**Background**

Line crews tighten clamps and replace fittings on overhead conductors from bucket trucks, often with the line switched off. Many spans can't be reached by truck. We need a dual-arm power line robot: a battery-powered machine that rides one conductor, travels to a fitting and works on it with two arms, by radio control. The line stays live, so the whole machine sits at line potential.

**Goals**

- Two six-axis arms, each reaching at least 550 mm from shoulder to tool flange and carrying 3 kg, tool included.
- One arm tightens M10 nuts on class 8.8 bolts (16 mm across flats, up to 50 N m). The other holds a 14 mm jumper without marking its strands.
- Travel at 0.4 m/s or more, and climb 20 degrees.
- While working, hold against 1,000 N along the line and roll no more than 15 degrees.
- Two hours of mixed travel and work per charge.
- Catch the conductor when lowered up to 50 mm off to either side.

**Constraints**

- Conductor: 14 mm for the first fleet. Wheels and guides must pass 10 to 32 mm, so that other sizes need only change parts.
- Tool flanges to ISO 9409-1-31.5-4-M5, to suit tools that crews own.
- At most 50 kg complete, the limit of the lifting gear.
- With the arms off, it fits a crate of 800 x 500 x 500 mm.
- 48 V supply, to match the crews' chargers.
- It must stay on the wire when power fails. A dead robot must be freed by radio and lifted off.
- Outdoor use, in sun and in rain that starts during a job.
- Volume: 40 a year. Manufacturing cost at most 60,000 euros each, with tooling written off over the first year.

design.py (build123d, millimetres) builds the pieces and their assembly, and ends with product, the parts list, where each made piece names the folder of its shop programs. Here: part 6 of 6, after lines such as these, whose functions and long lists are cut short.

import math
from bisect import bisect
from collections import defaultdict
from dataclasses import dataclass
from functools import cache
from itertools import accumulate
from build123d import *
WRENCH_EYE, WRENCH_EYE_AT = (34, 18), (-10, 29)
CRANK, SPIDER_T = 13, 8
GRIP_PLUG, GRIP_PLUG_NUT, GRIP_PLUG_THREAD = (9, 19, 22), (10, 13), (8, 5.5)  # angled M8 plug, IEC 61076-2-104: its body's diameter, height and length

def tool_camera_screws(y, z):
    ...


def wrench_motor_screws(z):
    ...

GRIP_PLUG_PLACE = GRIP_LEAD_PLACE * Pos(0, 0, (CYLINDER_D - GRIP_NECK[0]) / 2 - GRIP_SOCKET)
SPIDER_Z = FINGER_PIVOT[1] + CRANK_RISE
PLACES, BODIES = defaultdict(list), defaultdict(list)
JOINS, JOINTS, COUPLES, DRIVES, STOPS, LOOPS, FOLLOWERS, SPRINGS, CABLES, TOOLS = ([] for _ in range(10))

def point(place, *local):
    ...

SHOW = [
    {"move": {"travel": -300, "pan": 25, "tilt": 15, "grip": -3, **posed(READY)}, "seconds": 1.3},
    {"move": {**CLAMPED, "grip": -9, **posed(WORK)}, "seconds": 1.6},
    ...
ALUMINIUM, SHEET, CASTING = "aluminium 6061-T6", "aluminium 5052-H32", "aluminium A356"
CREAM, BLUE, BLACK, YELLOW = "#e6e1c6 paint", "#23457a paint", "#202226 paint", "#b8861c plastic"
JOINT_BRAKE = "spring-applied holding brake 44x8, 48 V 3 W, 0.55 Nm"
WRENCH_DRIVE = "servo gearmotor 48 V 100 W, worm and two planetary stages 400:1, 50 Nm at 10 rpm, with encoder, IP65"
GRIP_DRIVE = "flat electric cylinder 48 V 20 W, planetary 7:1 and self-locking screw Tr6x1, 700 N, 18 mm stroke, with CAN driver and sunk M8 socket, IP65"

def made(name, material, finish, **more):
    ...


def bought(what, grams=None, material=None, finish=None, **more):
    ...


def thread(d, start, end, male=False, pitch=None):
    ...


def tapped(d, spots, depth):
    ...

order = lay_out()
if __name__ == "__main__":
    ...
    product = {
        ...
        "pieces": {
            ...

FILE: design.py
            "Small lip seal": bought("radial lip seal 30x50x5 with dust lip", 8, "rubber NBR", "black rubber"),
            "Rotor bearing outer ring": bought("BEARING 6802"),
            "Rotor bearing inner ring": bought("BEARING 6802"),
            "Wave washer": bought("wave washer 21x24 for a 6802 bearing", 0.2, flexible=True),
            "Tube seal": bought("radial lip seal 10x14x3", 0.5, "rubber NBR", "black rubber"),
            "Tube bush": bought("dry-running polymer plain bush 10x11x6, for 4 m/s", 0.2, "PA6", "black plastic"),
            "Earth tag M3": bought("angled earth tag M3, tinned steel", 0.1),
            "Earth tag M5": bought("angled earth tag M5, tinned steel", 0.2),
            "Gear screw M3x40": bought("ISO4762 M3x40", finish="blackened steel"),
            "Gear screw M3x35": bought("ISO4762 M3x35", finish="blackened steel"),
            "Output screw M5x10": bought("ISO4762 M5x10", finish="blackened steel"),
            "Output screw M3x10": bought("ISO4762 M3x10", finish="blackened steel"),
            "Brake": bought(JOINT_BRAKE, 62, finish="blackened steel"),
            "Brake disc": bought(JOINT_BRAKE, 6),
            "Motor encoder ring": bought("reflective code disc 14x30 with index, for the motor's optical encoder", 3.5, "aluminium 6061-T6", "aluminium"),
            "Output encoder ring": bought("magnet ring 10x19 for the absolute output encoder", 2, finish="blackened steel"),
            "Board spacer": bought("spacer 3.2x6x5.5", 0.3, "aluminium 6061-T6", "aluminium"),
            "Driver board": made("Driver board", "FR4", "green plastic"),
            "Wrench base": made("Wrench base", ALUMINIUM, CREAM),
            "Fitted screw": bought("stainless shoulder screw ISO 7379 5x20 M4", 5.5, "stainless steel 304", "stainless steel", threads=[thread(4, (0, 0, 0), (0, 0, -8), male=True)]),
            "Wrench cheek": made("Wrench cheek", SHEET, "aluminium"),
            "Wrench nose": made("Wrench nose", ALUMINIUM, CREAM),
            "Wrench dog": made("Wrench dog", ALUMINIUM, "aluminium"),
            "Guide plate": made("Guide plate", SHEET, "aluminium"),
            "Feeler pin": made("Feeler pin", ALUMINIUM, "aluminium"),
            "Wrench spindle": made("Wrench spindle", "alloy steel 42CrMo4", "zinc steel"),
            "Spindle bearing outer ring": bought("BEARING 6805"),
            "Spindle bearing inner ring": bought("BEARING 6805"),
            "Wrench gearmotor": bought(WRENCH_DRIVE, 780, finish="#252b22 paint", threads=tapped(5, wrench_motor_screws(0), 9)),
            "Wrench gearmotor output": bought(WRENCH_DRIVE, 60),
            "Wrench driver": bought("servo driver 48 V 5 A with CAN, a 12 V output and a status window, IP67", 50, "ABS", "black plastic", threads=tapped(3, [(side * (WRENCH_EYE[0] / 2 + 6), 0) for side in (-1, 1)], 7.5)),
            "Socket": bought("pass-through hexagon socket 16 mm, 17 mm hexagon drive", 60, finish="chrome"),
            "Socket magnet": bought("ring magnet 11x16x3, nickel plated", 2.4),
            "Tool camera": bought("wide-angle alignment camera 12 V 2 W with its own video link, IP67", 10, "ABS", "black plastic", threads=tapped(3, tool_camera_screws(0, 0), 7.5)),
            "Gripper body": made("Gripper body", ALUMINIUM, "#7d745c paint"),
            "Spider": made("Spider", ALUMINIUM, "aluminium"),
            "Finger": made("Finger", "stainless steel 420", "stainless steel"),
            "Finger pad": made("Finger pad", "rubber NBR", "#8a8c90 rubber"),
            "Grip cylinder": bought(GRIP_DRIVE, 170, threads=[thread(GRIP_PLUG_THREAD[0], point(GRIP_PLUG_PLACE), point(GRIP_PLUG_PLACE, 0, 0, -GRIP_PLUG_THREAD[1] - 1.5), pitch=1)]),
            "Grip rod": bought(GRIP_DRIVE, 7, threads=tapped(3, [(0, 0, SPIDER_Z - SPIDER_T / 2)], 7)),
            "Gripper plug": bought("four-pole M8 plug, moulded onto its lead, IP67", 6, "PA6", "#d8d8dc plastic", threads=[thread(GRIP_PLUG_THREAD[0], (0, 0, 0), (0, 0, -GRIP_PLUG_THREAD[1]), male=True, pitch=1)]),
            "Dowel 3x8": bought("ISO2338 3x8"),
            "Dowel 4x28": bought("ISO2338 4x28", finish="stainless steel"),
            "Dowel 4x45": bought("ISO2338 4x45", finish="stainless steel"),
            "Dowel 5x10": bought("ISO2338 5x10"),
            "Dowel 5x26": bought("ISO2338 5x26", finish="stainless steel"),
            "Cap screw M2x6": bought("ISO4762 M2x6", finish="stainless steel"),
            "Cap screw M2.5x6": bought("ISO4762 M2.5x6", finish="stainless steel"),
            "Cap screw M2.5x8": bought("ISO4762 M2.5x8", finish="stainless steel"),
            "Cap screw M3x5": bought("ISO4762 M3x5", finish="stainless steel"),
            "Cap screw M3x6": bought("ISO4762 M3x6", finish="stainless steel"),
            "Cap screw M3x8": bought("ISO4762 M3x8", finish="stainless steel"),
            "Cap screw M3x10": bought("ISO4762 M3x10", finish="stainless steel"),
            "Cap screw M3x12": bought("ISO4762 M3x12", finish="stainless steel"),
            "Cap screw M3x14": bought("ISO4762 M3x14", finish="stainless steel"),
            "Cap screw M3x16": bought("ISO4762 M3x16", finish="stainless steel"),
            "Cap screw M3x20": bought("ISO4762 M3x20", finish="stainless steel"),
            "Cap screw M4x6": bought("ISO4762 M4x6", finish="stainless steel"),
            "Cap screw M4x10": bought("ISO4762 M4x10", finish="stainless steel"),
            "Cap screw M4x14": bought("ISO4762 M4x14", finish="stainless steel"),
            "Cap screw M4x16": bought("ISO4762 M4x16", finish="stainless steel"),
            "Cap screw M4x20": bought("ISO4762 M4x20", finish="stainless steel"),
            "Cap screw M4x30": bought("ISO4762 M4x30", finish="stainless steel"),
            "Cap screw M5x12": bought("ISO4762 M5x12", finish="stainless steel"),
            "Cap screw M5x20": bought("ISO4762 M5x20", finish="stainless steel"),
            "Cap screw M5x45": bought("ISO4762 M5x45", finish="stainless steel"),
            "Cap screw M6x16": bought("ISO4762 M6x16", finish="stainless steel"),
            "Cap screw M6x30": bought("ISO4762 M6x30", finish="stainless steel"),
            "Countersunk screw M3x8": bought("ISO10642 M3x8", finish="stainless steel"),
            "Countersunk screw M3x10": bought("ISO10642 M3x10", finish="stainless steel"),
            "Countersunk screw M3x12": bought("ISO10642 M3x12", finish="stainless steel"),
            "Countersunk screw M4x8": bought("ISO10642 M4x8", finish="stainless steel"),
            "Countersunk screw M4x12": bought("ISO10642 M4x12", finish="stainless steel"),
            "Set screw M4x4": bought("ISO4026 M4x4", finish="stainless steel"),
            "Button screw M4x8": bought("ISO7380 M4x8", finish="stainless steel"),
            "Button screw M4x10": bought("ISO7380 M4x10", finish="stainless steel"),
            "Button screw M4x12": bought("ISO7380 M4x12", finish="stainless steel"),
            "Button screw M4x16": bought("ISO7380 M4x16", finish="stainless steel"),
            "Button screw M5x20": bought("ISO7380 M5x20", finish="stainless steel"),
            "Button screw M5x30": bought("ISO7380 M5x30", finish="stainless steel"),
            "Button screw M6x16": bought("ISO7380 M6x16", finish="stainless steel"),
        },
        "bodies": BODIES,
        # Gear and output screws are class 12.9, and carry the joints' torque by friction; all others are A2-70. Screws and nuts in metal are set in threadlocker.
        # Pins and shoulder screws that rollers, fingers and yokes move on stand in the weather, and are stainless.
        # The arms' output faces, spigots, covers and lids are closed on a film of sealant, which is not drawn
        # A pod is a drained rain shield: each box, pack, drive and J1 in it is sealed by itself.
        # Dowels, lip seals and the rings of bearings on their journals are drawn at size: their grip lies in their tolerances
        "joins": JOINS,
        "joints": JOINTS,
        "couples": COUPLES,
        "loops": LOOPS,
        "followers": FOLLOWERS,
        "stops": STOPS,
        "springs": SPRINGS,
        "drives": DRIVES,
        "tools": TOOLS,

        # 48 V, 40 A: two packs in parallel, each with its protection and 25 A fuse, on 2.5 mm2 cores to the power board. They are charged and changed as a pair.
        # 48 V drives, 38 A: behind two solid-state switches in series, with soft start. Two contacts of the stop button (yellow lead) hold one each, and the radio's stop contact both.
        #   When either opens, all drives lose power and all brakes close. The board's controller tries each at every start.
        #   From 57 V a chopper puts braking energy into the resistor (white lead, 8.4 A). A surge is clamped at 87 V, and each board's regulators have a resistor and a clamp of their own.
        #   Each arm, 13 A at all six ratings, fuse 15 A: a chain of six driver boards on 1.5 mm2 cores from an XT30, with a CAN bus of its own.
        #   Each driver board: three half bridges for its motor (7 A peak, red lead), a switch for its brake (blue lead), an optical sensor for the motor's disc, a magnetic one for the output's ring.
        #   On the body's CAN bus: each wheel's driver, and from it the gearmotor with its brake and encoder (6.5 A peak, fuse 7.5 A); the grip cylinder (right tool lead, 1 A);
        #   the wrench's driver (left tool lead, 5 A), and from it the gearmotor and the tool camera, which sends its video by radio; at each end a jaw gearmotor, and from it the clamp gearmotor (2 A).
        # 48 V reserve, 3 A: the rescue unit (orange lead), charged from the packs. On its own coded radio order it feeds the drives' rail and the board's controller, through the stop button's third contact.
        #   It needs no pack, converter, computer or main radio. One drive at a time, it opens the gripper, draws the arms off the line, and opens clamps and jaws; the robot is then lifted off by its eye.
        #   The front jaw's driver reads the load ring under the eye's nut, and passes its state on by the bus: neither jaw opens until the sling bears the robot. That nut is only nipped up, in threadlocker.
        #   After each start and each closing of the jaws, the drivers must first see the ring's switch open: one that sticks, or a nut drawn too tight, keeps the jaws shut.
        # 24 V, 2 A, from the converter, which feeds no tool: computer (grey lead, with CAN and the radio's stop contact); from the computer, radio, stereo camera (USB) and the two camera servos.
        #   The main switch (yellow lead to the left tail) turns the converter on. Without it the radio's contact is open, and only the pack monitor has power.
        # Radio: coaxial leads to the blade and the stub antenna.
        # Bonding: conductor, bonding wheel, copper braid, bar; toothed washers on bare lands of the spine; braids to both slot walls, and on to the boxes. The walls, ribs and shoulder plates are bare.
        #   A green braid through each joint's tube bridges its bearings from tag to tag. The links' feet, spigots, tag seats and threads are masked from the paint. 0 V meets the frame at one pillar of the power board.
        # There is no fan: the boxes' heat goes through pads into the slot walls.
        # Each lead ends in a keyed plug or, at a motor's board, in solder; of a lead with several cores only the jacket is drawn
        "cables": CABLES,
        "order": order,
        "show": SHOW,
        "stands": False,
        "mounted": ["Conductor-1"],
        "spec": {"grams": 43000, "volts": 48, "mates": [["Tool flange-1", "PCD 31.5"], ["Tool flange-2", "PCD 31.5"]]},
    }
